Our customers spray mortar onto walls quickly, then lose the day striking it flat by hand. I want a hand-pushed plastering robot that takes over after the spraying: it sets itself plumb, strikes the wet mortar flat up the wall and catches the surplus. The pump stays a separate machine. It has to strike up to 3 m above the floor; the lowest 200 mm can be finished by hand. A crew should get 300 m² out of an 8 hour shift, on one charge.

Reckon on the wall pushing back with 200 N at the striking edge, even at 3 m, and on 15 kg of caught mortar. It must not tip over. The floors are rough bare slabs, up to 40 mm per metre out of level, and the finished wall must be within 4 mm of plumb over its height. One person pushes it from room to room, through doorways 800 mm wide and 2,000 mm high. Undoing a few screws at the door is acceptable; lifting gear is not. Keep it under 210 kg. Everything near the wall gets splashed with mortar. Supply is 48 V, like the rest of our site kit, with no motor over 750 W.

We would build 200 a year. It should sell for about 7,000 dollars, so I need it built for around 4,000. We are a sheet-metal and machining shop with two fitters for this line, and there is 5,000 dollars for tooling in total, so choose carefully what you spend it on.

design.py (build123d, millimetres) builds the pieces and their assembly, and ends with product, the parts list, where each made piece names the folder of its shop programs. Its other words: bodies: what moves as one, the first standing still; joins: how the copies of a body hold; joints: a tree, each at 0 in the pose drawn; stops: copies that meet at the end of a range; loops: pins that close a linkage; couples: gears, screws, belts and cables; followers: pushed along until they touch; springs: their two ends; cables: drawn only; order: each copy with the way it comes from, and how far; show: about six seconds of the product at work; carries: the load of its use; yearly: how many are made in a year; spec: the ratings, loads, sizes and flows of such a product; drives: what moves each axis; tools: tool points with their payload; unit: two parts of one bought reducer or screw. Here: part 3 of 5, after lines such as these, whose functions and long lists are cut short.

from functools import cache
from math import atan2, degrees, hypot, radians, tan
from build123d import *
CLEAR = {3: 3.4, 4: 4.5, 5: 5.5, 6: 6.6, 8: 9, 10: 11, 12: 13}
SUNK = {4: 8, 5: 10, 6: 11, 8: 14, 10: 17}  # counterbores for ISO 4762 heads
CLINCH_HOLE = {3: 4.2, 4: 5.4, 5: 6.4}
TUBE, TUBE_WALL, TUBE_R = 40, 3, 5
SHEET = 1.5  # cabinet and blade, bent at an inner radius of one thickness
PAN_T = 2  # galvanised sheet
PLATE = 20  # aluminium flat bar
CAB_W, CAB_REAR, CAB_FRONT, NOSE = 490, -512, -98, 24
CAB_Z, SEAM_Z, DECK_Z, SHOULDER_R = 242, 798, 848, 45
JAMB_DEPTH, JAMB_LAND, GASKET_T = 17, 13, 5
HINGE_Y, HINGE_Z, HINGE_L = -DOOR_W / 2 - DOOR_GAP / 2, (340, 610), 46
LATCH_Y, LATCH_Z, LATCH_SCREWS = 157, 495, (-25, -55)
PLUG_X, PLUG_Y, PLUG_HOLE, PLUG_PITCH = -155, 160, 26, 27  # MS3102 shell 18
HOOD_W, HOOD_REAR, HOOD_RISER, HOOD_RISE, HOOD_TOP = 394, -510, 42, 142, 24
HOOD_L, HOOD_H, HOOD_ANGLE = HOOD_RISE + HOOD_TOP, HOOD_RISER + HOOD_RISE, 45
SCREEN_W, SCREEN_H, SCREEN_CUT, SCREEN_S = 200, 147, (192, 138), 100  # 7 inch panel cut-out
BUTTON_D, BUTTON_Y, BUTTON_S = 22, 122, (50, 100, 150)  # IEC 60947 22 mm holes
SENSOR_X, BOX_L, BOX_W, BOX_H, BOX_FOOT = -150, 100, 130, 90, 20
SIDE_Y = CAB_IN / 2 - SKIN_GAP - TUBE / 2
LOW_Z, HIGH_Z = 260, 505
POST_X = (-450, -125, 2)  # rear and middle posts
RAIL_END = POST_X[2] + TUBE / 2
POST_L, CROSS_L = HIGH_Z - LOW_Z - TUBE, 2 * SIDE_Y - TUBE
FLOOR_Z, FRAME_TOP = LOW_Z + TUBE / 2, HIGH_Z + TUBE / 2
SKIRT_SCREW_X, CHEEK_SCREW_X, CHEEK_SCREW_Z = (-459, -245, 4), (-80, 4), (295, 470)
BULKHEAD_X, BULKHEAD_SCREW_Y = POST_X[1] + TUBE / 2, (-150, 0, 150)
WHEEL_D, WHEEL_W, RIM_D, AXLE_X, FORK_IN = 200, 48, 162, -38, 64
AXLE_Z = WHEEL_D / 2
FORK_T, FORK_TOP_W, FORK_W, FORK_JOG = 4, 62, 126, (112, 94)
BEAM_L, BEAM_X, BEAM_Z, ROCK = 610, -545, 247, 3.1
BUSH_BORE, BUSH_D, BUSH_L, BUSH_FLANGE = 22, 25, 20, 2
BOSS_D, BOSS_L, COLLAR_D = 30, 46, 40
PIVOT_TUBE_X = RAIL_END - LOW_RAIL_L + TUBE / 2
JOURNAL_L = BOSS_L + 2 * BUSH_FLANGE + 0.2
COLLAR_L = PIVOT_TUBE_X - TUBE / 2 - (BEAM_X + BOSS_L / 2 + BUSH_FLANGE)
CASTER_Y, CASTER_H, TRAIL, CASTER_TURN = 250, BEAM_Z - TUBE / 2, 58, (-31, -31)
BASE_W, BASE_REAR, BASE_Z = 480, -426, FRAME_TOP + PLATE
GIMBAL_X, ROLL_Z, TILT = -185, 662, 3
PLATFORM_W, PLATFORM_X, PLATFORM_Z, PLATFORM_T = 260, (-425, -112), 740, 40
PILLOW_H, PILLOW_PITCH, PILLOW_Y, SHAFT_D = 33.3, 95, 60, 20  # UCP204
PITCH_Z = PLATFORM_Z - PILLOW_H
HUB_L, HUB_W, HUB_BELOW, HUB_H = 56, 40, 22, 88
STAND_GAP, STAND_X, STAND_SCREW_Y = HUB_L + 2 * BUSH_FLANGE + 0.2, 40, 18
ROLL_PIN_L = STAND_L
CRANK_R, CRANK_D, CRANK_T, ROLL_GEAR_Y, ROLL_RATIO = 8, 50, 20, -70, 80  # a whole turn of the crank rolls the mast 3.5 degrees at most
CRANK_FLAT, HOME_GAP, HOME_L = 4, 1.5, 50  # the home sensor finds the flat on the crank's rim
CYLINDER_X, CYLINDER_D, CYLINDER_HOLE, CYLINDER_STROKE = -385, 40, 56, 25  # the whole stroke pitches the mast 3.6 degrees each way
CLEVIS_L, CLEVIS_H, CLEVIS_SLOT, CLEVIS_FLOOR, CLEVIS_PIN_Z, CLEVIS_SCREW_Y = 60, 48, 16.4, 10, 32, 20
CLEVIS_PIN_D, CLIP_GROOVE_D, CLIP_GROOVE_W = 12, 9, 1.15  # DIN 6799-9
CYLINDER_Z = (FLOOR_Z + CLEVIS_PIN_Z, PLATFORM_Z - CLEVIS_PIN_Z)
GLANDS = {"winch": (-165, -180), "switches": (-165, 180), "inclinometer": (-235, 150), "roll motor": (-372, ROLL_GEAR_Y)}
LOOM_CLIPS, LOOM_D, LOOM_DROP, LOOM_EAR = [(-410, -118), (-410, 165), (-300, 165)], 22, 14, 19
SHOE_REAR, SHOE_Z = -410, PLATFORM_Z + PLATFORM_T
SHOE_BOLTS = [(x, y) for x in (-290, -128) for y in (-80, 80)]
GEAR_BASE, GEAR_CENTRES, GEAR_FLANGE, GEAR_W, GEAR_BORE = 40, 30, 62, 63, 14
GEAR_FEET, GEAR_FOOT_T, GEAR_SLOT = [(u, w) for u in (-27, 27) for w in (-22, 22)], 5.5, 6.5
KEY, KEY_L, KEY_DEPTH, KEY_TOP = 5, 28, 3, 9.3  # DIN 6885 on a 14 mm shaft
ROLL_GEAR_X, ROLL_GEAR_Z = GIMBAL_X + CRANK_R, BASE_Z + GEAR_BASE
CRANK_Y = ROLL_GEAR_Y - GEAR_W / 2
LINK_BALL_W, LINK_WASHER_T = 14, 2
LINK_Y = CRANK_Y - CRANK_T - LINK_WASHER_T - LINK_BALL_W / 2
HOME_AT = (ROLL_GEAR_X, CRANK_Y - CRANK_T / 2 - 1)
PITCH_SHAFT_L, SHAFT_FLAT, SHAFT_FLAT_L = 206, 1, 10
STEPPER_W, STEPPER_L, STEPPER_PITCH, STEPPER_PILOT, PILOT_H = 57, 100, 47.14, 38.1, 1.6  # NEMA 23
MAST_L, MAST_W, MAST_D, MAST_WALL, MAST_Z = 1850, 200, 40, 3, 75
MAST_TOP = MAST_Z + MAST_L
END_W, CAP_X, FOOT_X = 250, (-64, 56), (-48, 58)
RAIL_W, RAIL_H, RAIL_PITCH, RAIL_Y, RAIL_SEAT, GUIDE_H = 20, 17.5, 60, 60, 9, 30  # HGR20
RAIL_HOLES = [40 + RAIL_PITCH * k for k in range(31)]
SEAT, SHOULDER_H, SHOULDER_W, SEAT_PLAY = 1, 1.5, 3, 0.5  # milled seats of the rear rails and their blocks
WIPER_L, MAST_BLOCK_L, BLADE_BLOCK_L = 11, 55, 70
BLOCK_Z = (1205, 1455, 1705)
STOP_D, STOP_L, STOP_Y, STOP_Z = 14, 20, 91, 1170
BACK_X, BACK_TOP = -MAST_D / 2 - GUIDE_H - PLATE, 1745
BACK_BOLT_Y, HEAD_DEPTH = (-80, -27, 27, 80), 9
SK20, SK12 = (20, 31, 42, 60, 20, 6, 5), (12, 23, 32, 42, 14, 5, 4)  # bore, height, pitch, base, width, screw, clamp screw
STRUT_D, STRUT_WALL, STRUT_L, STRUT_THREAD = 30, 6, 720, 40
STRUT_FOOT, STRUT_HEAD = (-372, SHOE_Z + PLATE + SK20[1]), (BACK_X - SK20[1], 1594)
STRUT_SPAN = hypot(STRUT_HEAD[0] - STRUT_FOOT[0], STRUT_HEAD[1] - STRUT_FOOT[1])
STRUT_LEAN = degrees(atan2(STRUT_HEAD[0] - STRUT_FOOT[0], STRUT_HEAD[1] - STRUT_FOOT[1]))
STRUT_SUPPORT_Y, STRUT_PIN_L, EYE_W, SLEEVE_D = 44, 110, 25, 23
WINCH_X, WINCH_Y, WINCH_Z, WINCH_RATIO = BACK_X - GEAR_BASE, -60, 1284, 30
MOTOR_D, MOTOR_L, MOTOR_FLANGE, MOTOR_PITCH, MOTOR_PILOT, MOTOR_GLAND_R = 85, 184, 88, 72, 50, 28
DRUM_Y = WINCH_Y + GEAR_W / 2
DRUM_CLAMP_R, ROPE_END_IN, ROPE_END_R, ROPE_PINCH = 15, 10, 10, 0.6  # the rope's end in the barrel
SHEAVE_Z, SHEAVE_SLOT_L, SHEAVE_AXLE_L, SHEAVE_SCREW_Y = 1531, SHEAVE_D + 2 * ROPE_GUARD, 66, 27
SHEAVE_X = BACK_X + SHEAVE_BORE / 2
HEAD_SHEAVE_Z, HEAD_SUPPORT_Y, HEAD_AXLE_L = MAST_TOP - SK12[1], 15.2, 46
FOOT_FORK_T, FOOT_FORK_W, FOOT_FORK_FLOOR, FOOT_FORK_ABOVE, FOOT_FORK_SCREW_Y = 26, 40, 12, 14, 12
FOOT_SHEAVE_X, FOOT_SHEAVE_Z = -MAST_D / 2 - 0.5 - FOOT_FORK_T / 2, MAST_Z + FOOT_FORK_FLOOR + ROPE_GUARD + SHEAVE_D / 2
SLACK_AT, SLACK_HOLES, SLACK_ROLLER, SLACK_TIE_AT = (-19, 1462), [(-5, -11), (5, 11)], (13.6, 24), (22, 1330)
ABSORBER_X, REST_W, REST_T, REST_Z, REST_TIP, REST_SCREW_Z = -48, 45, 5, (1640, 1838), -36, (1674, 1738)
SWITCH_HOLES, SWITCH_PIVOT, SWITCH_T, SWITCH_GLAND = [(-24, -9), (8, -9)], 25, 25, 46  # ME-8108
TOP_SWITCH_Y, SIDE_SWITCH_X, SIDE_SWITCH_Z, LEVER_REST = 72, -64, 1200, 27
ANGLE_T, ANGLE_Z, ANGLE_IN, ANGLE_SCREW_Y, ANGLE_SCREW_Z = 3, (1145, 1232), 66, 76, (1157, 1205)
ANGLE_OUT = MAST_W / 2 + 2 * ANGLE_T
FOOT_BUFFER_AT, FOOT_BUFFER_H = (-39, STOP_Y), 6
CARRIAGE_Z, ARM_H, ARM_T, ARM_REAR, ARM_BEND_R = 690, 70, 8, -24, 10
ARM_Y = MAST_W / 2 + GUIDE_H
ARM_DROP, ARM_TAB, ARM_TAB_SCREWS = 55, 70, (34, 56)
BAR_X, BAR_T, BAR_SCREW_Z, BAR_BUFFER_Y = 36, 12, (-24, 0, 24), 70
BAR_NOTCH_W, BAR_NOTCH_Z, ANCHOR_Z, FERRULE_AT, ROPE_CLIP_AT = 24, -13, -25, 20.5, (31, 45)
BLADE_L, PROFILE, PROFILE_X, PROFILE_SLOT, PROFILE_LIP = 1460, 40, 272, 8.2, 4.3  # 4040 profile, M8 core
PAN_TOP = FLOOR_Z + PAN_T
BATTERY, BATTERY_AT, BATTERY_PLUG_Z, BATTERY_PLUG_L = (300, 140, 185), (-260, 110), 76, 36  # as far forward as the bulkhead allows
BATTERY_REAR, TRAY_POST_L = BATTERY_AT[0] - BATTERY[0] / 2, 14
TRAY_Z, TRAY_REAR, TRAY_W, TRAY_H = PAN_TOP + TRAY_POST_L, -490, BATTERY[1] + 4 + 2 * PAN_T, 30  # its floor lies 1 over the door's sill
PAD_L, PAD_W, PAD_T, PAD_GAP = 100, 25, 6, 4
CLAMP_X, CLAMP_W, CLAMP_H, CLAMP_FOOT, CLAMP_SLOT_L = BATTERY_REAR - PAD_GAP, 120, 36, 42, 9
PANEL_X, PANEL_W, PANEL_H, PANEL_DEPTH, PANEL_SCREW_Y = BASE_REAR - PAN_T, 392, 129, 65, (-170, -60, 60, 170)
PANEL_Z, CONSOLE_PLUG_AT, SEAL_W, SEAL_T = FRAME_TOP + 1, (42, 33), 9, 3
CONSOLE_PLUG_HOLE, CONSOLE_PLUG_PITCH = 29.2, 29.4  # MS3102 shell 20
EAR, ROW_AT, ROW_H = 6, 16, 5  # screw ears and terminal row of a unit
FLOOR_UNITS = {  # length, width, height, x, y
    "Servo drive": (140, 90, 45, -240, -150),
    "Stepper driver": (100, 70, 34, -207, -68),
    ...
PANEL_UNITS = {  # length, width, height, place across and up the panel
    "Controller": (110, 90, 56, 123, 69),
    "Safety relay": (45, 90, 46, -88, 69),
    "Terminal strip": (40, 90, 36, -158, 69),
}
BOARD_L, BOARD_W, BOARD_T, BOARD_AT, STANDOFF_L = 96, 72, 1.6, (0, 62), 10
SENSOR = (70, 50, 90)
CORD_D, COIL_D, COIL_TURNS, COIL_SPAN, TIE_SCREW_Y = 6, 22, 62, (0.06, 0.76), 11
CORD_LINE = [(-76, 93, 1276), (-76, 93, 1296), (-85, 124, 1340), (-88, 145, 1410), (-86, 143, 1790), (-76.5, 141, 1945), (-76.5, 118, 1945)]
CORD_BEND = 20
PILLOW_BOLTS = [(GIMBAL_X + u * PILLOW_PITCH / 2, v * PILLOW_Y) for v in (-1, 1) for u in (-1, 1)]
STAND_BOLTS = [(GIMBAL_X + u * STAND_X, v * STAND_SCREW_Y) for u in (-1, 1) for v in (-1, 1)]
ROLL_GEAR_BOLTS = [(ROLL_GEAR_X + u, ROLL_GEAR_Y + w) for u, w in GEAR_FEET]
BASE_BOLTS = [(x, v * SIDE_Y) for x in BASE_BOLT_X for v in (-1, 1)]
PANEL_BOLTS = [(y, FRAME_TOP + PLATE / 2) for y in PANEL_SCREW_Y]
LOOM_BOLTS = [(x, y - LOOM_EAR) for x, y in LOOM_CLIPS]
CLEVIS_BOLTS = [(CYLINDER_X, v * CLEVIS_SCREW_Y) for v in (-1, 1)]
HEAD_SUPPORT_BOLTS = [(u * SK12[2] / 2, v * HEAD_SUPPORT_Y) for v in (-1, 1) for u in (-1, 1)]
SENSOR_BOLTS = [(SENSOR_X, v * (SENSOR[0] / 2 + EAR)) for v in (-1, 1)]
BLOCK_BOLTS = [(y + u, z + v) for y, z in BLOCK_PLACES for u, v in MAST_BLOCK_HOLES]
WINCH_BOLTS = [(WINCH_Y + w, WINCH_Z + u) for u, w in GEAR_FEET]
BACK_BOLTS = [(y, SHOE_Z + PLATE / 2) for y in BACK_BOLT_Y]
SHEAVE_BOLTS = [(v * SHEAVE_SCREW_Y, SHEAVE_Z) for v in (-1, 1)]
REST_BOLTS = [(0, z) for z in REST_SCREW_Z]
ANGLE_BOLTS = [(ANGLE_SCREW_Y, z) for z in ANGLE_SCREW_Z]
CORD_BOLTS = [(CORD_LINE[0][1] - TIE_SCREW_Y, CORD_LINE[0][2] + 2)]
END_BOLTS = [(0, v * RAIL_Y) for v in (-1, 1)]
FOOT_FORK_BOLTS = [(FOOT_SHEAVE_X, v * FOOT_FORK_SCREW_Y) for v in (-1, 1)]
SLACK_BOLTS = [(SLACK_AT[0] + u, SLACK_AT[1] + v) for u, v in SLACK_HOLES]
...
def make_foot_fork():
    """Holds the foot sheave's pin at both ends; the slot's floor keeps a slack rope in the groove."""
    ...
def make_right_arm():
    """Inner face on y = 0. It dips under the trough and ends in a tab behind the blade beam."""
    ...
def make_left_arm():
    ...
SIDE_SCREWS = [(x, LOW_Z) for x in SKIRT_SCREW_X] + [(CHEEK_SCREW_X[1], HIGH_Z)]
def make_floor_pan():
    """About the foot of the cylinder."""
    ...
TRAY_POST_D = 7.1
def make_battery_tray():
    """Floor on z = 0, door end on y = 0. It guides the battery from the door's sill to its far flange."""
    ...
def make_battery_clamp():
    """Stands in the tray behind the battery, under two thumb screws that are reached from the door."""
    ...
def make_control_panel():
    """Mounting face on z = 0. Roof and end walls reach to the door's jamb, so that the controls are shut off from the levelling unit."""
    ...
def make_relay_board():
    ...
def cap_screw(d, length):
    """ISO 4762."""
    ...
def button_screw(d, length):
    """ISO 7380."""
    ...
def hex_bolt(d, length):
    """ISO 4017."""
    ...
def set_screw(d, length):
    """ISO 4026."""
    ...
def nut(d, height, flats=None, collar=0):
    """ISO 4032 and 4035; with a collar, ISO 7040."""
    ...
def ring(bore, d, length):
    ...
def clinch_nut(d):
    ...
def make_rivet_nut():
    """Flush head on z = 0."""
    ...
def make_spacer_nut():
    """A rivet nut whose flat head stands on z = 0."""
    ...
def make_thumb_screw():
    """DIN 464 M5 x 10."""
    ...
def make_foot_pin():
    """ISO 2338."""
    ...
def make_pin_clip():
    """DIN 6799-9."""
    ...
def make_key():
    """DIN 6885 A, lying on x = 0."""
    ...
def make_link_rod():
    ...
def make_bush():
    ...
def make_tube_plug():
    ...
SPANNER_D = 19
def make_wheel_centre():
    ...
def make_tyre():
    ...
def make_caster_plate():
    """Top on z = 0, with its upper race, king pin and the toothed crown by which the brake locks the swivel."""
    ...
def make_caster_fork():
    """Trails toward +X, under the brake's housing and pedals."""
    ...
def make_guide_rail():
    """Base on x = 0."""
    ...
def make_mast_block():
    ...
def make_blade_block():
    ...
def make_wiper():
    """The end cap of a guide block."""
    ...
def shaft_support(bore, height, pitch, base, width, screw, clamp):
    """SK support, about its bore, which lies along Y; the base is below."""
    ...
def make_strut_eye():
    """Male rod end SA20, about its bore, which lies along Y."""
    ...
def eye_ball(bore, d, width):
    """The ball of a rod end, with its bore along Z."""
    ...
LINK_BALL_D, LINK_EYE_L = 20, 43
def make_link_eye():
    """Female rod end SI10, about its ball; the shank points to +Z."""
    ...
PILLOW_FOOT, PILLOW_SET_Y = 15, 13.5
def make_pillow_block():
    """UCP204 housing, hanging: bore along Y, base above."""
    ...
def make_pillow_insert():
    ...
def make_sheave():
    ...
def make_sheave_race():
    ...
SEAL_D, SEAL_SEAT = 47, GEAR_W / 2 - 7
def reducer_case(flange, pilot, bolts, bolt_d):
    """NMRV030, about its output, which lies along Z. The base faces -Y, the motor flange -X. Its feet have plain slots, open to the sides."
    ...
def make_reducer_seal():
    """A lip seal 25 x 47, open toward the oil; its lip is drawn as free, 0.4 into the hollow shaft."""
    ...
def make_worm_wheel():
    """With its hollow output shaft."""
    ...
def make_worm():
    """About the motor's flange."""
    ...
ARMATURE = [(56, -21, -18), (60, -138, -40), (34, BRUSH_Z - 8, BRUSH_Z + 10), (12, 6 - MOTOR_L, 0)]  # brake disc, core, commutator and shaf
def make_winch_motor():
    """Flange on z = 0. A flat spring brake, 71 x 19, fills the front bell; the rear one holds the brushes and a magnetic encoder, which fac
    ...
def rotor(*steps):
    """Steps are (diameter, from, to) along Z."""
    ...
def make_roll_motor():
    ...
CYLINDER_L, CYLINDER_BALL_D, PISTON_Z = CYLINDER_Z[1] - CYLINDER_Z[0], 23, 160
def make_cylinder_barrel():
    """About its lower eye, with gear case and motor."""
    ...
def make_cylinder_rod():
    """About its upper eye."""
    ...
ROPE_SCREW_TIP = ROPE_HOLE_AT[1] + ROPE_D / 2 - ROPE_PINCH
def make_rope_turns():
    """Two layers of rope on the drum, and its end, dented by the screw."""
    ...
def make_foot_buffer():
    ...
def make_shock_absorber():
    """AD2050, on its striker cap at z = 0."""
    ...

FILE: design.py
# Door fittings


def make_hinge_leaf():
    """The leaf on the cabinet, its knuckles along Z."""
    with BuildPart() as leaf:
        block(1.5, 3, -17, -3.2, -HINGE_L / 2, HINGE_L / 2)
        for s in (-1, 1):
            boss(CENTRE, 5.8, "Z", s * 8.1, s * HINGE_L / 2)
            block(1.5, 3, -4, -1.2, *sorted((s * 8.1, s * HINGE_L / 2)))
        holes(CENTRE, 3, "Z", -HINGE_L / 2, HINGE_L / 2)
        holes([(-11, z) for z in (-16, 0, 16)], 4, "X", 0, 3)
    return leaf.part


def make_hinge_wing():
    with BuildPart() as wing:
        block(1.5, 3, 3.2, 17, -HINGE_L / 2, HINGE_L / 2)
        boss(CENTRE, 5.8, "Z", -8, 8)
        block(1.5, 3, 1.2, 4, -8, 8)
        holes(CENTRE, 3.1, "Z", -8, 8)
        holes([(11, z) for z in (-16, 0, 16)], 4, "X", 0, 3)
    return wing.part


def make_hinge_pin():
    with BuildPart() as pin:
        boss(CENTRE, 3, "Z", -HINGE_L / 2, HINGE_L / 2)
        boss(CENTRE, 5, "Z", HINGE_L / 2, HINGE_L / 2 + 1)
    return pin.part


TONGUE_T = 3


def make_latch_case():
    """On the door's face, z = 0."""
    with BuildPart() as case:
        pad(window(-14, 14, -72, 16, 2), "Z", 0, 8)
        boss(CENTRE, 18, "Z", -JAMB_DEPTH + 0.1, 0)
        holes(CENTRE, 10.1, "Z", -JAMB_DEPTH, 8)
        holes([(0, v) for v in LATCH_SCREWS], 4, "Z", 0, 6)
    return case.part


def make_latch_handle():
    with BuildPart() as handle:
        pad(slots([(0, -35)], 90, 18, 90), "Z", 8.05, 14)
        boss([(0, -62)], 13, "Z", 14, 15)  # the lock
        block(-0.8, 0.8, -66, -58, 12, 15, CUT)
        boss(CENTRE, 10, "Z", -JAMB_DEPTH, 9)
        block(-3, 3, -3, 3, -JAMB_DEPTH - TONGUE_T, -JAMB_DEPTH)
        holes(CENTRE, 4, "Z", -JAMB_DEPTH - TONGUE_T, -JAMB_DEPTH + 6)
    return handle.part


def make_latch_tongue():
    """A ramp all round its end draws the door onto the gasket."""
    blade, crown, ramp = slots([(-16, 0)], 50, 18), slots([(-16, 0)], 36, 4), 2.4
    with BuildPart() as tongue:
        pad(blade, "Z", -TONGUE_T, -ramp)
        loft([Plane.XY.offset(-ramp) * blade, crown])
        boss(CENTRE, 17, "Z", -TONGUE_T, 0)
        block(-3, 3, -3, 3, -TONGUE_T, 0, CUT)
    return tongue.part


# Controls and electric units


SCREEN_EDGE, SCREEN_CLIPS = SCREEN_CUT[0] / 2 - 1, [(turn, v) for turn in (0, 180) for v in (-25, 25)]


def make_screen_case():
    """Bezel on z = 0."""
    with BuildPart() as case:
        pad(window(-SCREEN_W / 2, SCREEN_W / 2, -SCREEN_H / 2, SCREEN_H / 2, 3), "Z", 0, 6)
        pad(window(1 - SCREEN_CUT[0] / 2, SCREEN_CUT[0] / 2 - 1, 1 - SCREEN_CUT[1] / 2, SCREEN_CUT[1] / 2 - 1, 2), "Z", -30, 0)
        block(-77, 77, -36, 50, 4, 6, CUT)
        pad(window(-82, 82, -41, 55, 2), "Z", 5.5, 6, CUT)
        for turn, v in SCREEN_CLIPS:
            s = -1 if turn else 1
            pad(outline(*[(s * (SCREEN_EDGE + x), z) for x, z in ((1, -8), (-5, -8), (-5, -20), (-2, -20), (-2, -17), (1, -17))]), "Y", v - 5, v + 5, CUT)
    return case.part


def make_screen_glass():
    with BuildPart() as glass:
        block(-77, 77, -36, 50, 4, 5.5)
    return glass.part


def make_screen_clip():
    """Hooks into a slot in the screen's case; its screw presses on the console."""
    with BuildPart() as clip:
        pad(outline((10, -12), (-4.8, -12), (-4.8, -19.8), (-2, -19.8), (-2, -17), (10, -17)), "Y", -4.9, 4.9)
        holes([(6, 0)], 4, "Z", -17, -12)
    return clip.part

@cache
def panel_button(head_d, neck_h, head_h, depth):
    """A 22 mm panel device, bezel on z = 0."""
    r, neck, top = head_d / 2, min(head_d / 2 - 1, 8), 3 + neck_h + head_h
    dome = [(r, top - 0.2 * r, min(head_h - 0.2 * r - 1, 0.3 * r)), (0.4 * r, top, 1.6 * r), (0, top)]
    with BuildPart() as button:
        turned((0, -depth), (BUTTON_D / 2, -depth), (BUTTON_D / 2, 0), (12.5, 0), (12.5, 3), (neck, 3), (neck, 3 + neck_h), (r, 3 + neck_h), *dome)
    return button.part


SOCKET_DEPTH, PLUG_H = 14, 72


def make_deck_socket():
    with BuildPart() as socket:
        pad(window(-17.5, 17.5, -17.5, 17.5, 3), "Z", 0, 3)
        boss(CENTRE, PLUG_HOLE - 1, "Z", -SOCKET_DEPTH, 0)
        boss(CENTRE, 24, "Z", 3, 20)
        holes(PLUG_HOLES, CLEAR[3], "Z", 0, 3)
    return socket.part


def make_deck_plug():
    with BuildPart() as plug:
        turned((12, 9), (15, 9), (15, 24), (12.5, 24), (12.5, 30), (14, 30), (14, 38), (11, 40), (11, 52), (13, 52), (13, 62), (9, 62), (9, PLUG_H), (0, PLUG_H), (0, 20), (12, 20))
        pad(slots(CENTRE, 30, 10), "Z", PLUG_H - 9, PLUG_H - 2)
        boss([(-11, PLUG_H - 5.5), (11, PLUG_H - 5.5)], 5, "Y", -7, 7)
    return plug.part


CONSOLE_FLANGE, CONSOLE_THREAD, CONSOLE_RING = 38.1, 31.75, 37.3  # MS3102 and MS3106 shell 20, 1 1/4-18 UNEF


def make_console_socket():
    half = CONSOLE_FLANGE / 2
    with BuildPart() as socket:
        pad(window(-half, half, -half, half, 3), "Z", 0, 3)
        boss(CENTRE, CONSOLE_PLUG_HOLE - 0.6, "Z", -SOCKET_DEPTH, 0)
        boss(CENTRE, CONSOLE_THREAD, "Z", 3, 20)
        holes(CONSOLE_PLUG_HOLES, CLEAR[3], "Z", 0, 3)
    return socket.part


def make_console_plug():
    bore, r = CONSOLE_THREAD / 2, CONSOLE_RING / 2
    with BuildPart() as plug:
        turned((bore, 9), (r, 9), (r, 24), (14, 24), (14, 30), (15.5, 30), (15.5, 38), (12.5, 40), (12.5, 52), (14.5, 52), (14.5, 62), (10.5, 62), (10.5, PLUG_H), (0, PLUG_H), (0, 20), (bore, 20))
        pad(slots(CENTRE, 34, 10), "Z", PLUG_H - 9, PLUG_H - 2)
        boss([(-13, PLUG_H - 5.5), (13, PLUG_H - 5.5)], 5, "Y", -7, 7)
    return plug.part


def make_limit_switch():
    """Mounting face on z = 0, head toward +X."""
    with BuildPart() as switch:
        pad(window(-32, 14, -14, 14, 2), "Z", 0, SWITCH_T)
        pad(window(10, 35, -11, 11, 5), "Z", 0, SWITCH_T)
        pad(window(-33, 10, -15, 15), "Z", 19, 19.5, CUT)  # the cover's seam
        pad(window(-31.5, 10, -13.5, 13.5, 1.5), "Z", 19, 19.5)
        block(-19, 3, -10, 10, SWITCH_T - 0.4, SWITCH_T, CUT)
        boss([(u, -v) for u, v in SWITCH_HOLES], 6, "Z", SWITCH_T, SWITCH_T + 1.5)
        pad(slots([(u, -v) for u, v in SWITCH_HOLES], 5, 0.8, 45), "Z", SWITCH_T + 0.5, SWITCH_T + 1.5, CUT)
        boss([(0, SWITCH_T / 2)], 12, "X", -SWITCH_GLAND, -32)
        for x in range(-SWITCH_GLAND + 2, -33, 4):
            boss([(0, SWITCH_T / 2)], 15, "X", x, x + 2.5)
        holes(SWITCH_HOLES, CLEAR[4], "Z", 0, SWITCH_T)
        holes(SWITCH_HOLES, SUNK[4], "Z", 20, SWITCH_T)
        holes([(SWITCH_PIVOT, 0)], 7.06, "Z", 10, SWITCH_T)
        holes([(SWITCH_PIVOT, 0)], 10.06, "Z", 10, 14.05)
    return switch.part


@cache
def switch_lever(length, roller_from, roller_to):
    """About the switch's shaft, pointing along +X."""
    with BuildPart() as lever:
        boss(CENTRE, 10, "Z", 10.05, 14)
        boss(CENTRE, 7, "Z", 14, SWITCH_T + 1)
        pad(window(-9, 7, -7.5, 7.5, 1.5), "Z", SWITCH_T + 0.5, SWITCH_T + 8)  # the clamp on the shaft
        block(-9, -3, -0.5, 0.5, SWITCH_T + 1, SWITCH_T + 8, CUT)
        holes(CENTRE, 7, "Z", SWITCH_T + 7, SWITCH_T + 8)
        boss([(17, 0)], 8, "Z", SWITCH_T + 5, SWITCH_T + 8)  # the screw that sets the lever's length
        pad(slots([(length / 2, 0)], length + 12, 12), "Z", SWITCH_T + 2, SWITCH_T + 5)
        pad(slots([(length / 2, 0)], length - 24, 5), "Z", SWITCH_T + 2, SWITCH_T + 5, CUT)
        boss([(length, 0)], 18, "Z", roller_from, roller_to)
    return lever.part


SLACK_T = 10


def make_slack_switch():
    """Mounting face on z = 0."""
    with BuildPart() as switch:
        pad(window(-8, 8, -14, 14, 2), "Z", 0, SLACK_T)
        pad(bent([(7.5, -10), SLACK_ROLLER], 0.6, 0.6), "Z", 3, 8)
        boss([SLACK_ROLLER], 6, "Z", 3, 16)
        holes(SLACK_HOLES, 3.2, "Z", 0, SLACK_T)
    return switch.part


def make_coiled_cord():
    """Closed coils between two straight tails, as it hangs on the machine."""
    line = FilletPolyline(*CORD_LINE, radius=CORD_BEND)
    start, end = COIL_SPAN
    step = (end - start) / COIL_TURNS
    sections = [(start * k / 4, CORD_D) for k in range(5)]
    sections += [(start + (k + part) * step, d) for k in range(COIL_TURNS) for part, d in ((0.3, COIL_D), (0.7, COIL_D), (1, COIL_D - CORD_D))]
    sections += [(1 - (1 - end - step / 2) * (1 - k / 24) ** 2, CORD_D) for k in range(25)]
    with BuildPart() as cord:
        add(Solid.make_loft([Wire.make_circle(d / 2, Plane(line @ u, Vector(1, 0, 0).project_to_plane(Plane((0, 0, 0), z_dir=line % u)), line % u)) for u, d in sections], ruled=True))
    return cord.part


def make_cable_tie():
    """With its screw-on base, on x = 0."""
    reach = BACK_X - CORD_LINE[0][0]
    with BuildPart() as tie:
        block(-2, 0, -TIE_SCREW_Y - 6, 6, -6, 6)
        holes([(-TIE_SCREW_Y, 0)], CLEAR[4], "X", -2, 0)
        boss([(-reach, 0)], CORD_D + 3, "Z", -2, 2)
        holes([(-reach, 0)], CORD_D + 0.4, "Z", -2, 2)
    return tie.part


def make_cylinder_grommet():
    r, bore = CYLINDER_HOLE / 2, CYLINDER_D / 2
    with BuildPart() as grommet:
        turned((r - 2, -6), (r, -6), (r, 0), (r + 4, 0), (r + 4, 3), (bore + 3, 8), (bore, 8), (bore, 3), (r - 2, 0))
    return grommet.part


GLAND_H = 25


def make_cable_gland():
    with BuildPart() as gland:
        turned((0, -8), (8, -8), (8, 0), (7.6, 0), (7.6, 5.5), (10.6, 5.5), (10.6, 19), (7.6, GLAND_H), (0, GLAND_H))
        pad(hexagon(19), "Z", 0, 3.5)
        holes(CENTRE, 10, "Z", -8, GLAND_H)
    return gland.part


def make_loom_clip():
    """Hangs under z = 0; the cables pass along X."""
    with BuildPart() as clip:
        block(-5, 5, -LOOM_EAR - 6, 6, -2, 0)
        boss([(0, -LOOM_DROP)], LOOM_D + 4, "X", -4, 4)
        holes([(0, -LOOM_DROP)], LOOM_D, "X", -4, 4)
        holes([(0, -LOOM_EAR)], CLEAR[4], "Z", -2, 0)
    return clip.part


def make_home_sensor():
    """Its face on z = 0."""
    with BuildPart() as sensor:
        turned(*[(r, z - HOME_L) for r, z in pin_profile(12, HOME_L)])
    return sensor.part


def make_panel_seal():
    """Stuck on the jamb at z = 0, where the edges of the control panel meet it."""
    side, top = (PANEL_W - PAN_T + SEAL_W) / 2, PANEL_H + 3
    with BuildPart() as seal:
        block(-side, side, 0, top, -SEAL_T, 0)
        block(SEAL_W - side, side - SEAL_W, 0, top - SEAL_W, -SEAL_T, 0, CUT)
    return seal.part


def make_battery():
    """Its door end has a handle and a shrouded socket."""
    length, width, height = BATTERY
    with BuildPart() as battery:
        block(-length / 2, length / 2, -width / 2, width / 2, 0, height)
        fillet(battery.edges(), 6)
        pad(window(-length / 2 - 44, 0, -58, 58, 14), "Z", 130, 146)
        pad(window(-length / 2 - 32, -length / 2, -46, 46, 6), "Z", 130, 146, CUT)
        boss([(0, BATTERY_PLUG_Z)], 30, "X", -length / 2 - 14, 0)
    return battery.part


def make_battery_plug():
    with BuildPart() as plug:
        turned((15, 2), (19, 2), (19, 18), (16, 20), (14, BATTERY_PLUG_L), (0, BATTERY_PLUG_L), (0, 14), (15, 14))
    return plug.part


def make_battery_pad():
    with BuildPart() as strip:
        block(-PAD_W / 2, PAD_W / 2, -PAD_L / 2, PAD_L / 2, 0, PAD_T)
    return strip.part


@cache
def electric_unit(length, width, height, side_row=False):
    """A cased unit on a flange with two screw ears, with a terminal row on top, and with side_row another along its lower side."""
    with BuildPart() as unit:
        block(-length / 2 - 2 * EAR, length / 2 + 2 * EAR, -min(width / 2, 12), min(width / 2, 12), 0, 2)
        pad(window(-length / 2, length / 2, -width / 2, width / 2, 2), "Z", 0, height - 6)
        block(4 - length / 2, length / 2 - 4, -7, 7, 0, height)
        if side_row:
            block(4 - length / 2, length / 2 - 4, -width / 2 - ROW_H, 0, height - ROW_AT - 7, height - ROW_AT + 7)
        if width >= 60:
            for y in range(14, width // 2, 6):
                for s in (-1, 1):
                    block(4 - length / 2, length / 2 - 4, s * y - 1, s * y + 1, 0, height - 2)
        holes([(-length / 2 - EAR, 0), (length / 2 + EAR, 0)], CLEAR[4], "Z", 0, 2)
    return unit.part


# Where things stand

CASTERS = [at(BEAM_X, s * CASTER_Y, CASTER_H) for s in (-1, 1)]
FORKS = [caster * Rot(0, 0, turn) for caster, turn in zip(CASTERS, CASTER_TURN)]
WHEELS = [at(AXLE_X, s * SIDE_Y, AXLE_Z, out) for s, out in SIDES] + [fork * at(TRAIL, 0, AXLE_Z - CASTER_H, RIGHT) for fork in FORKS]
FORK_OUT = FORK_IN / 2 + FORK_T
AXLE_HEADS = [wheel * at(0, 0, FORK_OUT) for wheel in WHEELS]
AXLE_NUTS = [wheel * at(0, 0, -FORK_OUT, DOWN) for wheel in WHEELS]  # the front ones are thin, for the lowered carriage swings out to them
STUB = at(PIVOT_TUBE_X - TUBE / 2, 0, BEAM_Z, REAR)
ROLL_GEAR = at(ROLL_GEAR_X, ROLL_GEAR_Y, ROLL_GEAR_Z, RIGHT)
WINCH_GEAR = at(WINCH_X, WINCH_Y, WINCH_Z, RIGHT) * Rot(0, 0, 90)
ROLL_MOTOR, WINCH_MOTOR = (gear * at(-GEAR_FLANGE, GEAR_CENTRES, 0, FRONT) for gear in (ROLL_GEAR, WINCH_GEAR))
CRANK = at(ROLL_GEAR_X, CRANK_Y, ROLL_GEAR_Z, LEFT)
DRUM = at(WINCH_X, DRUM_Y, WINCH_Z, LEFT)
DRUM_SHAFT = DRUM * at(0, 0, DRUM_L, DOWN)
KEYS = [shaft * at(GEAR_BORE / 2 - KEY_DEPTH, 0, z) for shaft, places in ((CRANK, CRANK_KEYS), (DRUM_SHAFT, DRUM_KEYS)) for z in places]
SHAFT_ENDS = [CRANK * at(0, 0, GEAR_W), DRUM_SHAFT * at(0, 0, DRUM_L + GEAR_W), DRUM_SHAFT * DOWN]
LINK_EYES = [at(GIMBAL_X, LINK_Y, ROLL_GEAR_Z), at(GIMBAL_X, LINK_Y, PITCH_Z, DOWN)]
PILLOWS = [at(GIMBAL_X, s * PILLOW_Y, PITCH_Z) * Rot(0, 0, 90 - 90 * s) for s in (-1, 1)]
CLEVIS_PINS = [at(CYLINDER_X - TUBE / 2, 0, z, FRONT) for z in CYLINDER_Z]
STRUT = at(STRUT_FOOT[0], 0, STRUT_FOOT[1]) * Rot(0, STRUT_LEAN, 0)
STRUT_EYES = [STRUT, STRUT * at(0, 0, STRUT_SPAN, DOWN)]
STRUT_GAP = (STRUT_SPAN - STRUT_L) / 2
STRUT_SUPPORTS = [at(x, s * STRUT_SUPPORT_Y, z) * turn for (x, z), turn in ((STRUT_FOOT, Rot(0, 0, 180)), (STRUT_HEAD, Rot(0, -90, 0))) for s in (-1, 1)]
HEAD_SUPPORTS = [at(0, s * HEAD_SUPPORT_Y, HEAD_SHEAVE_Z, DOWN) for s in (-1, 1)]
SHEAVES = [at(SHEAVE_X, 0, SHEAVE_Z, LEFT), at(FOOT_SHEAVE_X, 0, FOOT_SHEAVE_Z, FRONT), at(0, 0, HEAD_SHEAVE_Z, LEFT)]
RAILS = [at(-MAST_D / 2 - SEAT, s * RAIL_Y, MAST_Z) * Rot(0, 0, 180) for s in (-1, 1)] + [at(0, s * MAST_W / 2, MAST_Z) * Rot(0, 0, 90 * s) for s in (-1, 1)]
MAST_BLOCKS = [rail * at(0, 0, z - MAST_Z) for rail in RAILS[:2] for z in BLOCK_Z]
BLADE_BLOCKS = [rail * at(0, 0, CARRIAGE_Z - MAST_Z) for rail in RAILS[2:]]
WIPERS = [place * end * at(0, 0, length / 2) for places, length in ((MAST_BLOCKS, MAST_BLOCK_L), (BLADE_BLOCKS, BLADE_BLOCK_L)) for place in places for end in (UP, DOWN)]
TOP_SWITCH = at(CAP_X[0], TOP_SWITCH_Y, MAST_TOP + PLATE, REAR)
SIDE_SWITCH = at(SIDE_SWITCH_X, ANGLE_OUT, SIDE_SWITCH_Z, LEFT) * Rot(0, 0, -90)
BLADE = at(PROFILE_X, 0, CARRIAGE_Z)
TAB_Y = [s * (ARM_Y + ARM_T - y) for s in (-1, 1) for y in ARM_TAB_SCREWS]
UNDER_LIP = PROFILE / 2 - PROFILE_LIP
ROPE_X, CLIP_Z = BAR_X + BAR_T / 2 + 4, [CARRIAGE_Z + ANCHOR_Z + along for along in ROPE_CLIP_AT]
CONSOLE = at(HOOD_REAR, 0, DECK_Z + HOOD_RISER, DESK)
HOOD_FRONT = HOOD_REAR + HOOD_L
LATCH = at(CAB_REAR, LATCH_Y, LATCH_Z, REAR)
PANEL = at(PANEL_X, 0, PANEL_Z, REAR)
DECK_SOCKETS = [at(x, y, DECK_Z) for x, y in PLUG_PLACES]
CONSOLE_SOCKET = at(PANEL_X - CONSOLE_PLUG_AT[1], -CONSOLE_PLUG_AT[0], PANEL_Z + PANEL_H)
SOCKETS = [(socket, PLUG_HOLES, SHEET) for socket in DECK_SOCKETS] + [(CONSOLE_SOCKET, CONSOLE_PLUG_HOLES, PAN_T)]
BATTERY_PLUG = at(BATTERY_REAR, BATTERY_AT[1], TRAY_Z + BATTERY_PLUG_Z, REAR)
HOME = at(*HOME_AT, ROLL_GEAR_Z - CRANK_D / 2 - HOME_GAP)
BOARD = PANEL * at(*BOARD_AT, STANDOFF_L - PAN_T)
SCREEN_CLIP_PLACES = [CONSOLE * at(0, SCREEN_S, 0) * Rot(0, 0, turn) * at(SCREEN_EDGE, v, 0) for turn, v in SCREEN_CLIPS]
CABINET_SEATS = [at(x, s * (SIDE_Y + TUBE / 2), z, out) for s, out in SIDES for x, z in SIDE_SCREWS] + [at(x, s * SIDE_Y, FRAME_TOP) for s in (-1, 1) for x in CHEEK_SCREW_X]
BULKHEAD_SEATS = [at(BULKHEAD_X, y, z, FRONT) for y in BULKHEAD_SCREW_Y for z in (LOW_Z, HIGH_Z)] + [at(POST_X[2], -s * CROSS_L / 2, z, out) for s, out in SIDES for z in CHEEK_SCREW_Z]
PAN_SEATS = [at(x, y, FLOOR_Z) for x, y in PAN_BOLTS]
SKIN_SEATS = CABINET_SEATS + BULKHEAD_SEATS
SHOE_TOP, BACK_FRONT = SHOE_Z + PLATE, BACK_X + PLATE
SLACK_SWITCH = at(BACK_FRONT, *SLACK_AT, FRONT)


def floor_unit(name):
    *size, x, y = FLOOR_UNITS[name]
    return at(x, y, PAN_TOP) * electric_unit(*size)


def panel_unit(name):
    *size, a, b = PANEL_UNITS[name]
    return PANEL * at(a, b, 0) * electric_unit(*size, True)


def placed(piece, places):
    return [place * piece for place in places]


def level(points, z, facing=UP):
    """Places for fasteners whose heads bear at one height."""
    return [at(x, y, z, facing) for x, y in points]


def upright(points, x, facing):
    """Places for fasteners whose heads bear on one plane across X."""
    return [at(x, y, z, facing) for y, z in points]


if __name__ == "__main__":
    assembly = Compound(children=[
        *placed(make_bottom_rail(), [at(RAIL_END, s * SIDE_Y, LOW_Z, turn) for s, turn in ((-1, DOWN), (1, UP))]),  # Bottom rail
        *placed(make_top_rail(), [at(RAIL_END, s * SIDE_Y, HIGH_Z) for s in (-1, 1)]),  # Top rail
        *placed(make_post(), [at(x, s * SIDE_Y, FLOOR_Z) for x in POST_X[:2] for s in (-1, 1)]),  # Post
        *placed(make_cheek_post(), [at(POST_X[2], s * SIDE_Y, FLOOR_Z) * Rot(0, 0, 90 + 90 * s) for s in (-1, 1)]),  # Cheek post
        *placed(make_front_tube(), [at(POST_X[1], 0, z) for z in (LOW_Z, HIGH_Z)]),  # Front tube
        at(CYLINDER_X, 0, LOW_Z) * make_cylinder_tube(),  # Cylinder tube-1
        at(PIVOT_TUBE_X, 0, BEAM_Z) * make_pivot_tube(),  # Pivot tube-1
        *placed(make_crush_sleeve(), level(BASE_BOLTS, HIGH_Z) + level(CLEVIS_BOLTS, LOW_Z)),  # Crush sleeve
        *placed(make_rivet_nut(), PAN_SEATS),  # Rivet nut
        *placed(make_spacer_nut(), SKIN_SEATS),  # Spacer nut
        *placed(make_fork_plate(), [at(AXLE_X, s * SIDE_Y, AXLE_Z) * Rot(0, 0, turn) for s in (-1, 1) for turn in (0, 180)]),  # Fork plate
        STUB * make_stub_axle(),  # Stub axle-1
        *placed(make_tube_plug(), [at(RAIL_END, s * SIDE_Y, z, FRONT) for s in (-1, 1) for z in (LOW_Z, HIGH_Z)] + [at(BEAM_X, s * BEAM_L / 2, BEAM_Z, out) for s, out in SIDES]),  # Tube plug
        at(BEAM_X, 0, BEAM_Z) * make_rear_beam(),  # Rear beam-1
        at(BEAM_X + BOSS_L / 2, 0, BEAM_Z, REAR) * make_beam_boss(),  # Beam boss-1
        *placed(make_bush(), [at(x + s * length / 2, 0, z, out) for x, z, length in ((BEAM_X, BEAM_Z, BOSS_L), (GIMBAL_X, ROLL_Z, HUB_L)) for s, out in ((-1, REAR), (1, FRONT))]),  # Bush
        STUB * at(0, 0, COLLAR_L + JOURNAL_L) * ring(17, 30, 3),  # Beam washer-1
        STUB * at(0, 0, COLLAR_L + JOURNAL_L + 3) * hex_bolt(16, 30),  # Beam bolt-1
        *placed(make_caster_plate(), CASTERS),  # Caster plate
        *placed(make_caster_fork(), FORKS),  # Caster fork
        *placed(make_wheel_centre(), WHEELS),  # Wheel centre
        *placed(make_tyre(), WHEELS),  # Tyre
        *placed(ring(12.2, SPANNER_D, FORK_IN), [wheel * at(0, 0, -FORK_IN / 2) for wheel in WHEELS]),  # Wheel sleeve
        *placed(hex_bolt(12, 80), AXLE_HEADS[:2]),  # Front axle bolt
        *placed(nut(12, 6), AXLE_NUTS[:2]),  # Front axle nut
        *placed(hex_bolt(12, 90), AXLE_HEADS[2:]),  # Axle bolt
        *placed(nut(12, 10.8, collar=3.6), AXLE_NUTS[2:]),  # Axle nut

        at(CYLINDER_X, 0, FLOOR_Z) * make_floor_pan(),  # Floor pan-1
        *placed(button_screw(5, 12), [seat * at(0, 0, PAN_T) for seat in PAN_SEATS]),  # Pan screw
        at(TRAY_REAR, BATTERY_AT[1], TRAY_Z) * Rot(0, 0, -90) * make_battery_tray(),  # Battery tray-1
        *placed(ring(5, TRAY_POST_D, TRAY_POST_L), level(TRAY_BOLTS, TRAY_Z, DOWN)),  # Tray post
        *placed(button_screw(5, 10), level(TRAY_BOLTS, FLOOR_Z, DOWN)),  # Tray screw
        at(*BATTERY_AT, TRAY_Z) * make_battery(),  # Battery-1
        BATTERY_PLUG * make_battery_plug(),  # Battery plug-1
        at(CLAMP_X, BATTERY_AT[1], TRAY_Z) * make_battery_clamp(),  # Battery clamp-1
        *placed(make_battery_pad(), [at(CLAMP_X, BATTERY_AT[1], TRAY_Z + CLAMP_H - PAD_W / 2) * Rot(0, 90, 0), at(POST_X[1], BATTERY_AT[1], HIGH_Z - TUBE / 2, DOWN)]),  # Battery pad
        *placed(clinch_nut(5), level(CLAMP_BOLTS, TRAY_Z - PAN_T, DOWN)),  # Clamp nut
        *placed(make_thumb_screw(), level(CLAMP_BOLTS, TRAY_Z + PAN_T)),  # Battery screw
        floor_unit("Servo drive"),  # Servo drive-1
        floor_unit("Stepper driver"),  # Stepper driver-1
        floor_unit("Converter"),  # Converter-1
        floor_unit("Contactor"),  # Contactor-1
        floor_unit("Fuse holder"),  # Fuse holder-1
        floor_unit("Isolator"),  # Isolator-1
        floor_unit("Fuse block"),  # Fuse block-1
        floor_unit("Brake resistor"),  # Brake resistor-1
        floor_unit("Charge socket"),  # Charge socket-1
        PANEL * make_control_panel(),  # Control panel-1
        *placed(button_screw(6, 12), upright(PANEL_BOLTS, PANEL_X, REAR)),  # Panel screw
        panel_unit("Controller"),  # Controller-1
        panel_unit("Safety relay"),  # Safety relay-1
        panel_unit("Terminal strip"),  # Terminal strip-1
        at(SENSOR_X, 0, SHOE_TOP) * Rot(0, 0, 90) * electric_unit(*SENSOR),  # Inclinometer-1
        *placed(button_screw(4, 8), level(FLOOR_UNIT_BOLTS, PAN_TOP + 2) + [PANEL * place for place in level(PANEL_UNIT_BOLTS, 2)] + level(SENSOR_BOLTS, SHOE_TOP + 2)),  # Unit screw
        *placed(clinch_nut(4), level(FLOOR_UNIT_BOLTS, FLOOR_Z, DOWN) + [PANEL * place for place in level(PANEL_UNIT_BOLTS, -PAN_T, DOWN)]),  # Unit nut
        *placed(ring(3, CLINCH_HOLE[3], STANDOFF_L), [PANEL * place for place in level(BOARD_BOLTS, -PAN_T)]),  # Standoff
        BOARD * make_relay_board(),  # Relay board-1
        *placed(button_screw(3, 6), [PANEL * place for place in level(BOARD_BOLTS, STANDOFF_L - PAN_T + BOARD_T)]),  # Board screw

        at(GIMBAL_X, 0, FRAME_TOP) * make_base_plate(),  # Base plate-1
        at(CYLINDER_X, 0, BASE_Z) * make_cylinder_grommet(),  # Cylinder grommet-1
        *placed(make_cable_gland(), level(GLANDS.values(), BASE_Z)),  # Cable gland
        *placed(make_loom_clip(), level(LOOM_CLIPS, FRAME_TOP)),  # Loom clip
        *placed(button_screw(4, 10), level(LOOM_BOLTS, FRAME_TOP - 2, DOWN)),  # Loom screw
        HOME * make_home_sensor(),  # Home sensor-1
        at(*HOME_AT, BASE_Z) * nut(12, 6),  # Home nut-1
        *placed(hex_bolt(8, 70), level(BASE_BOLTS, BASE_Z)),  # Base bolt
        *placed(nut(8, 6.8, collar=2.4), level(BASE_BOLTS, HIGH_Z - TUBE / 2, DOWN) + level(CLEVIS_BOLTS, LOW_Z - TUBE / 2, DOWN)),  # Frame nut
        at(GIMBAL_X, 0, ROLL_Z) * make_gimbal_stand(),  # Gimbal stand-1
        *placed(cap_screw(8, 30), level(STAND_BOLTS, FRAME_TOP + HEAD_DEPTH, DOWN)),  # Stand screw
        at(GIMBAL_X - ROLL_PIN_L / 2, 0, ROLL_Z, FRONT) * make_roll_pin(),  # Roll pin-1
        *placed(set_screw(8, 10), [at(GIMBAL_X + s * STAND_X, BUSH_BORE / 2 + 9.98, ROLL_Z, LEFT) for s in (-1, 1)] + [at(GIMBAL_X + SHAFT_D / 2 - SHAFT_FLAT + 10, 0, PITCH_Z, FRONT)]),  # Gimbal set screw
        at(GIMBAL_X, 0, ROLL_Z) * make_gimbal_hub(),  # Gimbal hub-1
        at(GIMBAL_X, CRANK_Y - CRANK_T, PITCH_Z, LEFT) * make_pitch_shaft(),  # Pitch shaft-1
        *placed(make_pitch_sleeve(), [at(GIMBAL_X, s * HUB_W / 2, PITCH_Z, out) for s, out in SIDES]),  # Pitch sleeve
        *placed(make_pillow_block(), PILLOWS),  # Pillow block

        *placed(make_pillow_insert(), PILLOWS),  # Pillow insert
        *placed(set_screw(6, 6), [pillow * at(0, PILLOW_SET_Y, -SHAFT_D / 2 - 6, DOWN) for pillow in PILLOWS]),  # Insert set screw
        *placed(ring(10.5, 20, 2), level(PILLOW_BOLTS, PLATFORM_Z - PILLOW_FOOT, DOWN) + level(SHOE_BOLTS, SHOE_TOP)),  # Platform washer
        *placed(cap_screw(10, 35), level(PILLOW_BOLTS, PLATFORM_Z - PILLOW_FOOT - 2, DOWN)),  # Pillow screw
        at(GIMBAL_X, 0, PLATFORM_Z) * make_platform(),  # Platform-1
        *placed(make_clevis(), [at(CYLINDER_X, 0, FLOOR_Z), at(CYLINDER_X, 0, PLATFORM_Z, DOWN)]),  # Clevis
        *placed(cap_screw(8, 60), level(CLEVIS_BOLTS, FLOOR_Z + CLEVIS_FLOOR)),  # Clevis bolt
        *placed(cap_screw(8, 30), level(CLEVIS_BOLTS, PLATFORM_Z - CLEVIS_FLOOR, DOWN)),  # Clevis screw
        *placed(make_clevis_pin(), CLEVIS_PINS),  # Clevis pin
        *placed(make_pin_clip(), [pin * at(0, 0, CLIP_AT + 0.025) for pin in CLEVIS_PINS]),  # Pin clip
        at(CYLINDER_X, 0, CYLINDER_Z[0]) * make_cylinder_barrel(),  # Cylinder barrel-1
        at(CYLINDER_X, 0, CYLINDER_Z[1]) * make_cylinder_rod(),  # Cylinder rod-1
        *placed(eye_ball(CLEVIS_PIN_D, CYLINDER_BALL_D, 16), [at(CYLINDER_X, 0, z, FRONT) for z in CYLINDER_Z]),  # Cylinder ball
        ROLL_GEAR * reducer_case(62, STEPPER_PILOT, tuple(STEPPER_BOLTS), 5),  # Roll reducer case-1
        *placed(make_reducer_seal(), [ROLL_GEAR * end * at(0, 0, SEAL_SEAT) for end in (UP, DOWN)]),  # Roll reducer seal
        ROLL_MOTOR * make_worm(),  # Roll worm-1
        CRANK * at(0, 0, GEAR_W / 2) * make_worm_wheel(),  # Roll worm wheel-1
        ROLL_MOTOR * make_roll_motor(),  # Roll motor stator-1
        ROLL_MOTOR * rotor((36, -70, -12), (12, -82, 0)),  # Roll motor rotor-1
        *placed(cap_screw(5, 12), [ROLL_MOTOR * place for place in level(STEPPER_BOLTS, -5, DOWN)]),  # Roll motor screw
        *placed(cap_screw(6, 25), level(ROLL_GEAR_BOLTS, FRAME_TOP + HEAD_DEPTH, DOWN)),  # Reducer screw
        *placed(nut(6, 5.2), level(ROLL_GEAR_BOLTS, BASE_Z + GEAR_FOOT_T)),  # Reducer nut
        CRANK * make_roll_crank(),  # Roll crank-1
        *placed(make_key(), KEYS),  # Key
        *placed(ring(6.4, 18, 1.6), SHAFT_ENDS),  # End washer
        *placed(cap_screw(6, 12), [end * at(0, 0, 1.6) for end in SHAFT_ENDS]),  # End screw
        *placed(make_link_eye(), LINK_EYES),  # Link eye
        *placed(eye_ball(10, LINK_BALL_D, LINK_BALL_W), [eye * RIGHT for eye in LINK_EYES]),  # Link ball
        at(GIMBAL_X, LINK_Y, (ROLL_GEAR_Z + PITCH_Z) / 2 + 35) * make_link_rod(),  # Link rod-1
        *placed(nut(10, 5), [eye * at(0, 0, LINK_EYE_L) for eye in LINK_EYES]),  # Link nut
        *placed(ring(10.5, 20, LINK_WASHER_T), [at(GIMBAL_X, CRANK_Y - CRANK_T, z, RIGHT) for z in (ROLL_GEAR_Z, PITCH_Z)]),  # Link washer
        at(GIMBAL_X, LINK_Y - LINK_BALL_W / 2, ROLL_GEAR_Z, RIGHT) * cap_screw(10, 25),  # Crank screw-1
        at(GIMBAL_X, LINK_Y - LINK_BALL_W / 2, PITCH_Z, RIGHT) * cap_screw(10, 30),  # Link screw-1
        at(BACK_X, 0, SHOE_Z) * make_mast_shoe(),  # Mast shoe-1
        *placed(cap_screw(10, 40), level(SHOE_BOLTS, SHOE_TOP + 2)),  # Shoe screw
        at(PLATFORM_X[1], 0, PLATFORM_Z + PLATFORM_T / 2) * make_curtain(),  # Curtain-1
        *placed(button_screw(5, 10), upright(shifted(CURTAIN_BOLTS, 0, PLATFORM_Z), PLATFORM_X[1] + SHEET, FRONT)),  # Curtain screw

        at(BACK_X, 0, SHOE_Z) * make_back_plate(),  # Back plate-1
        *placed(cap_screw(8, 30), upright(BACK_BOLTS, BACK_FRONT - HEAD_DEPTH, FRONT)),  # Back plate screw
        *placed(make_mast_block(), MAST_BLOCKS),  # Mast block
        *placed(make_wiper(), WIPERS[:2 * len(MAST_BLOCKS)]),  # Mast wiper
        *placed(cap_screw(6, 20), upright(BLOCK_BOLTS, BACK_X + HEAD_DEPTH, REAR)),  # Block screw
        at(BACK_FRONT - SEAT, STOP_Y, STOP_Z, FRONT) * make_mast_stop(),  # Mast stop-1
        at(BACK_FRONT - SEAT + STOP_L, STOP_Y, STOP_Z, FRONT) * cap_screw(6, 30),  # Stop screw-1
        *placed(shaft_support(*SK20), STRUT_SUPPORTS),  # Strut support
        *placed(cap_screw(6, 25), [support * at(u * SK20[2] / 2, 0, SK20[0] / 2 - SK20[1]) for support in STRUT_SUPPORTS for u in (-1, 1)]),  # Support screw
        *placed(cap_screw(5, 25), [support * at(SK20[0] / 2 + 5, 0, SK20[0] / 2 + 5, FRONT) for support in STRUT_SUPPORTS]),  # Support clamp screw
        *placed(make_strut_pin(), [at(x, -STRUT_PIN_L / 2, z, LEFT) for x, z in (STRUT_FOOT, STRUT_HEAD)]),  # Strut pin
        *placed(make_strut_sleeve(), [at(x, s * (EYE_W / 2 + 0.1), z, out) for x, z in (STRUT_FOOT, STRUT_HEAD) for s, out in SIDES]),  # Strut sleeve
        *placed(make_strut_eye(), STRUT_EYES),  # Strut eye
        *placed(nut(20, 10), [eye * at(0, 0, STRUT_GAP, DOWN) for eye in STRUT_EYES]),  # Strut nut
        STRUT * at(0, 0, STRUT_GAP) * make_strut(),  # Strut-1
        WINCH_GEAR * reducer_case(MOTOR_FLANGE, MOTOR_PILOT, tuple(MOTOR_BOLTS), CLEAR[5]),  # Winch reducer case-1
        *placed(make_reducer_seal(), [WINCH_GEAR * end * at(0, 0, SEAL_SEAT) for end in (UP, DOWN)]),  # Winch reducer seal
        *placed(hex_bolt(6, 16), upright(WINCH_BOLTS, BACK_X - GEAR_FOOT_T, REAR)),  # Winch bolt
        WINCH_MOTOR * make_worm(),  # Winch worm-1
        DRUM * at(0, 0, -GEAR_W / 2) * make_worm_wheel(),  # Winch worm wheel-1
        WINCH_MOTOR * make_winch_motor(),  # Winch motor stator-1
        WINCH_MOTOR * rotor(*ARMATURE),  # Winch motor rotor-1
        *placed(cap_screw(5, 30), [WINCH_MOTOR * place for place in level(MOTOR_BOLTS, 9)]),  # Winch motor screw
        *placed(nut(5, 4.7), [WINCH_MOTOR * place for place in level(MOTOR_BOLTS, -9, DOWN)]),  # Winch motor nut
        DRUM * make_drum(),  # Drum-1
        DRUM_SHAFT * make_drum_shaft(),  # Drum shaft-1
        DRUM * make_rope_turns(),  # Rope turns-1
        DRUM * at(-DRUM_CLAMP_R, 0, ROPE_SCREW_TIP + 10) * set_screw(5, 10),  # Rope screw-1
        *placed(make_sheave(), SHEAVES),  # Sheave
        *placed(make_sheave_race(), SHEAVES),  # Sheave race
        SHEAVES[0] * at(0, 0, -SHEAVE_AXLE_L / 2) * make_sheave_axle(),  # Sheave axle-1
        *placed(cap_screw(5, 16), upright(SHEAVE_BOLTS, SHEAVE_X - AXLE_FLAT, REAR)),  # Sheave screw
        at(BACK_X, 0, REST_Z[1]) * make_absorber_rest(),  # Absorber rest-1
        *placed(button_screw(6, 20), upright(REST_BOLTS, BACK_X - REST_T, REAR) + upright(ANGLE_BOLTS, BACK_X - ANGLE_T, REAR)),  # Bracket screw
        at(BACK_X, MAST_W / 2, ANGLE_Z[0]) * make_switch_angle(),  # Switch angle-1
        *placed(make_limit_switch(), [SIDE_SWITCH, TOP_SWITCH]),  # Limit switch
        SIDE_SWITCH * at(SWITCH_PIVOT, 0, 0) * Rot(0, 0, -LEVER_REST) * switch_lever(55, 13, SWITCH_T + 2),  # Mast switch lever-1
        TOP_SWITCH * at(SWITCH_PIVOT, 0, 0) * Rot(0, 0, 52) * switch_lever(72, SWITCH_T + 5, SWITCH_T + 12),  # Ceiling switch lever-1
        *placed(cap_screw(4, 25), [SIDE_SWITCH * place for place in level(SWITCH_HOLES, 20)]),  # Mast switch screw
        *placed(clinch_nut(4), [SIDE_SWITCH * place for place in level(SWITCH_HOLES, -ANGLE_T, DOWN)]),  # Switch nut
        *placed(cap_screw(4, 30), [TOP_SWITCH * place for place in level(SWITCH_HOLES, 20)]),  # Ceiling switch screw
        SLACK_SWITCH * make_slack_switch(),  # Slack rope switch-1
        *placed(cap_screw(3, 16), upright(SLACK_BOLTS, BACK_FRONT + SLACK_T, FRONT)),  # Slack switch screw

        at(0, 0, MAST_Z) * make_mast(),  # Mast-1
        *placed(make_nut_bar(), [rail * at(-MAST_WALL - seat, 0, 1) for rail, seat in zip(RAILS, (SEAT, SEAT, 0, 0))]),  # Nut bar
        *placed(make_guide_rail(), RAILS),  # Guide rail
        *placed(cap_screw(5, 20), [rail * at(RAIL_SEAT, 0, z, FRONT) for rail in RAILS for z in RAIL_HOLES]),  # Rail screw
        at(FOOT_SHEAVE_X, 0, MAST_Z) * make_foot_fork(),  # Foot fork-1
        SHEAVES[1] * at(0, 0, -FOOT_FORK_T / 2) * make_foot_pin(),  # Foot pin-1
        *placed(cap_screw(6, 20), level(FOOT_FORK_BOLTS, MAST_Z - PLATE + HEAD_DEPTH, DOWN)),  # Foot fork screw
        at(0, 0, MAST_Z) * make_foot_plate(),  # Foot plate-1
        at(*FOOT_BUFFER_AT, MAST_Z, DOWN) * make_foot_buffer(),  # Foot buffer-1
        at(0, 0, MAST_TOP) * make_cap_plate(),  # Cap plate-1
        *placed(cap_screw(8, 30), level(END_BOLTS, MAST_Z - PLATE + HEAD_DEPTH, DOWN) + level(END_BOLTS, MAST_TOP + PLATE - HEAD_DEPTH)),  # Mast end screw
        *placed(shaft_support(*SK12), HEAD_SUPPORTS),  # Head support
        *placed(cap_screw(5, 16), level(HEAD_SUPPORT_BOLTS, MAST_TOP - SK12[0] / 2, DOWN)),  # Head support screw
        *placed(cap_screw(4, 20), [support * at(SK12[0] / 2 + 5, 0, SK12[0] / 2 + 5, FRONT) for support in HEAD_SUPPORTS]),  # Head clamp screw
        SHEAVES[2] * at(0, 0, -HEAD_AXLE_L / 2) * make_head_axle(),  # Head axle-1
        at(ABSORBER_X, 0, REST_Z[1]) * make_shock_absorber(),  # Shock absorber-1
        at(ABSORBER_X, 0, MAST_TOP, DOWN) * nut(20, 10),  # Absorber nut-1
        Location() * make_coiled_cord(),  # Coiled cord-1
        *placed(make_cable_tie(), [at(BACK_X, CORD_LINE[0][1], CORD_LINE[0][2] + 2), at(BACK_FRONT, *SLACK_TIE_AT) * Rot(0, 180, 0)]),  # Cable tie
        *placed(button_screw(4, 10), upright(CORD_BOLTS, BACK_X - 2, REAR) + upright(SLACK_TIE_BOLTS, BACK_FRONT + 2, FRONT)),  # Tie screw

        *placed(make_blade_block(), BLADE_BLOCKS),  # Carriage block
        *placed(make_wiper(), WIPERS[2 * len(MAST_BLOCKS):]),  # Carriage wiper
        at(0, -ARM_Y, CARRIAGE_Z) * make_right_arm(),  # Right arm-1
        at(0, ARM_Y, CARRIAGE_Z) * make_left_arm(),  # Left arm-1
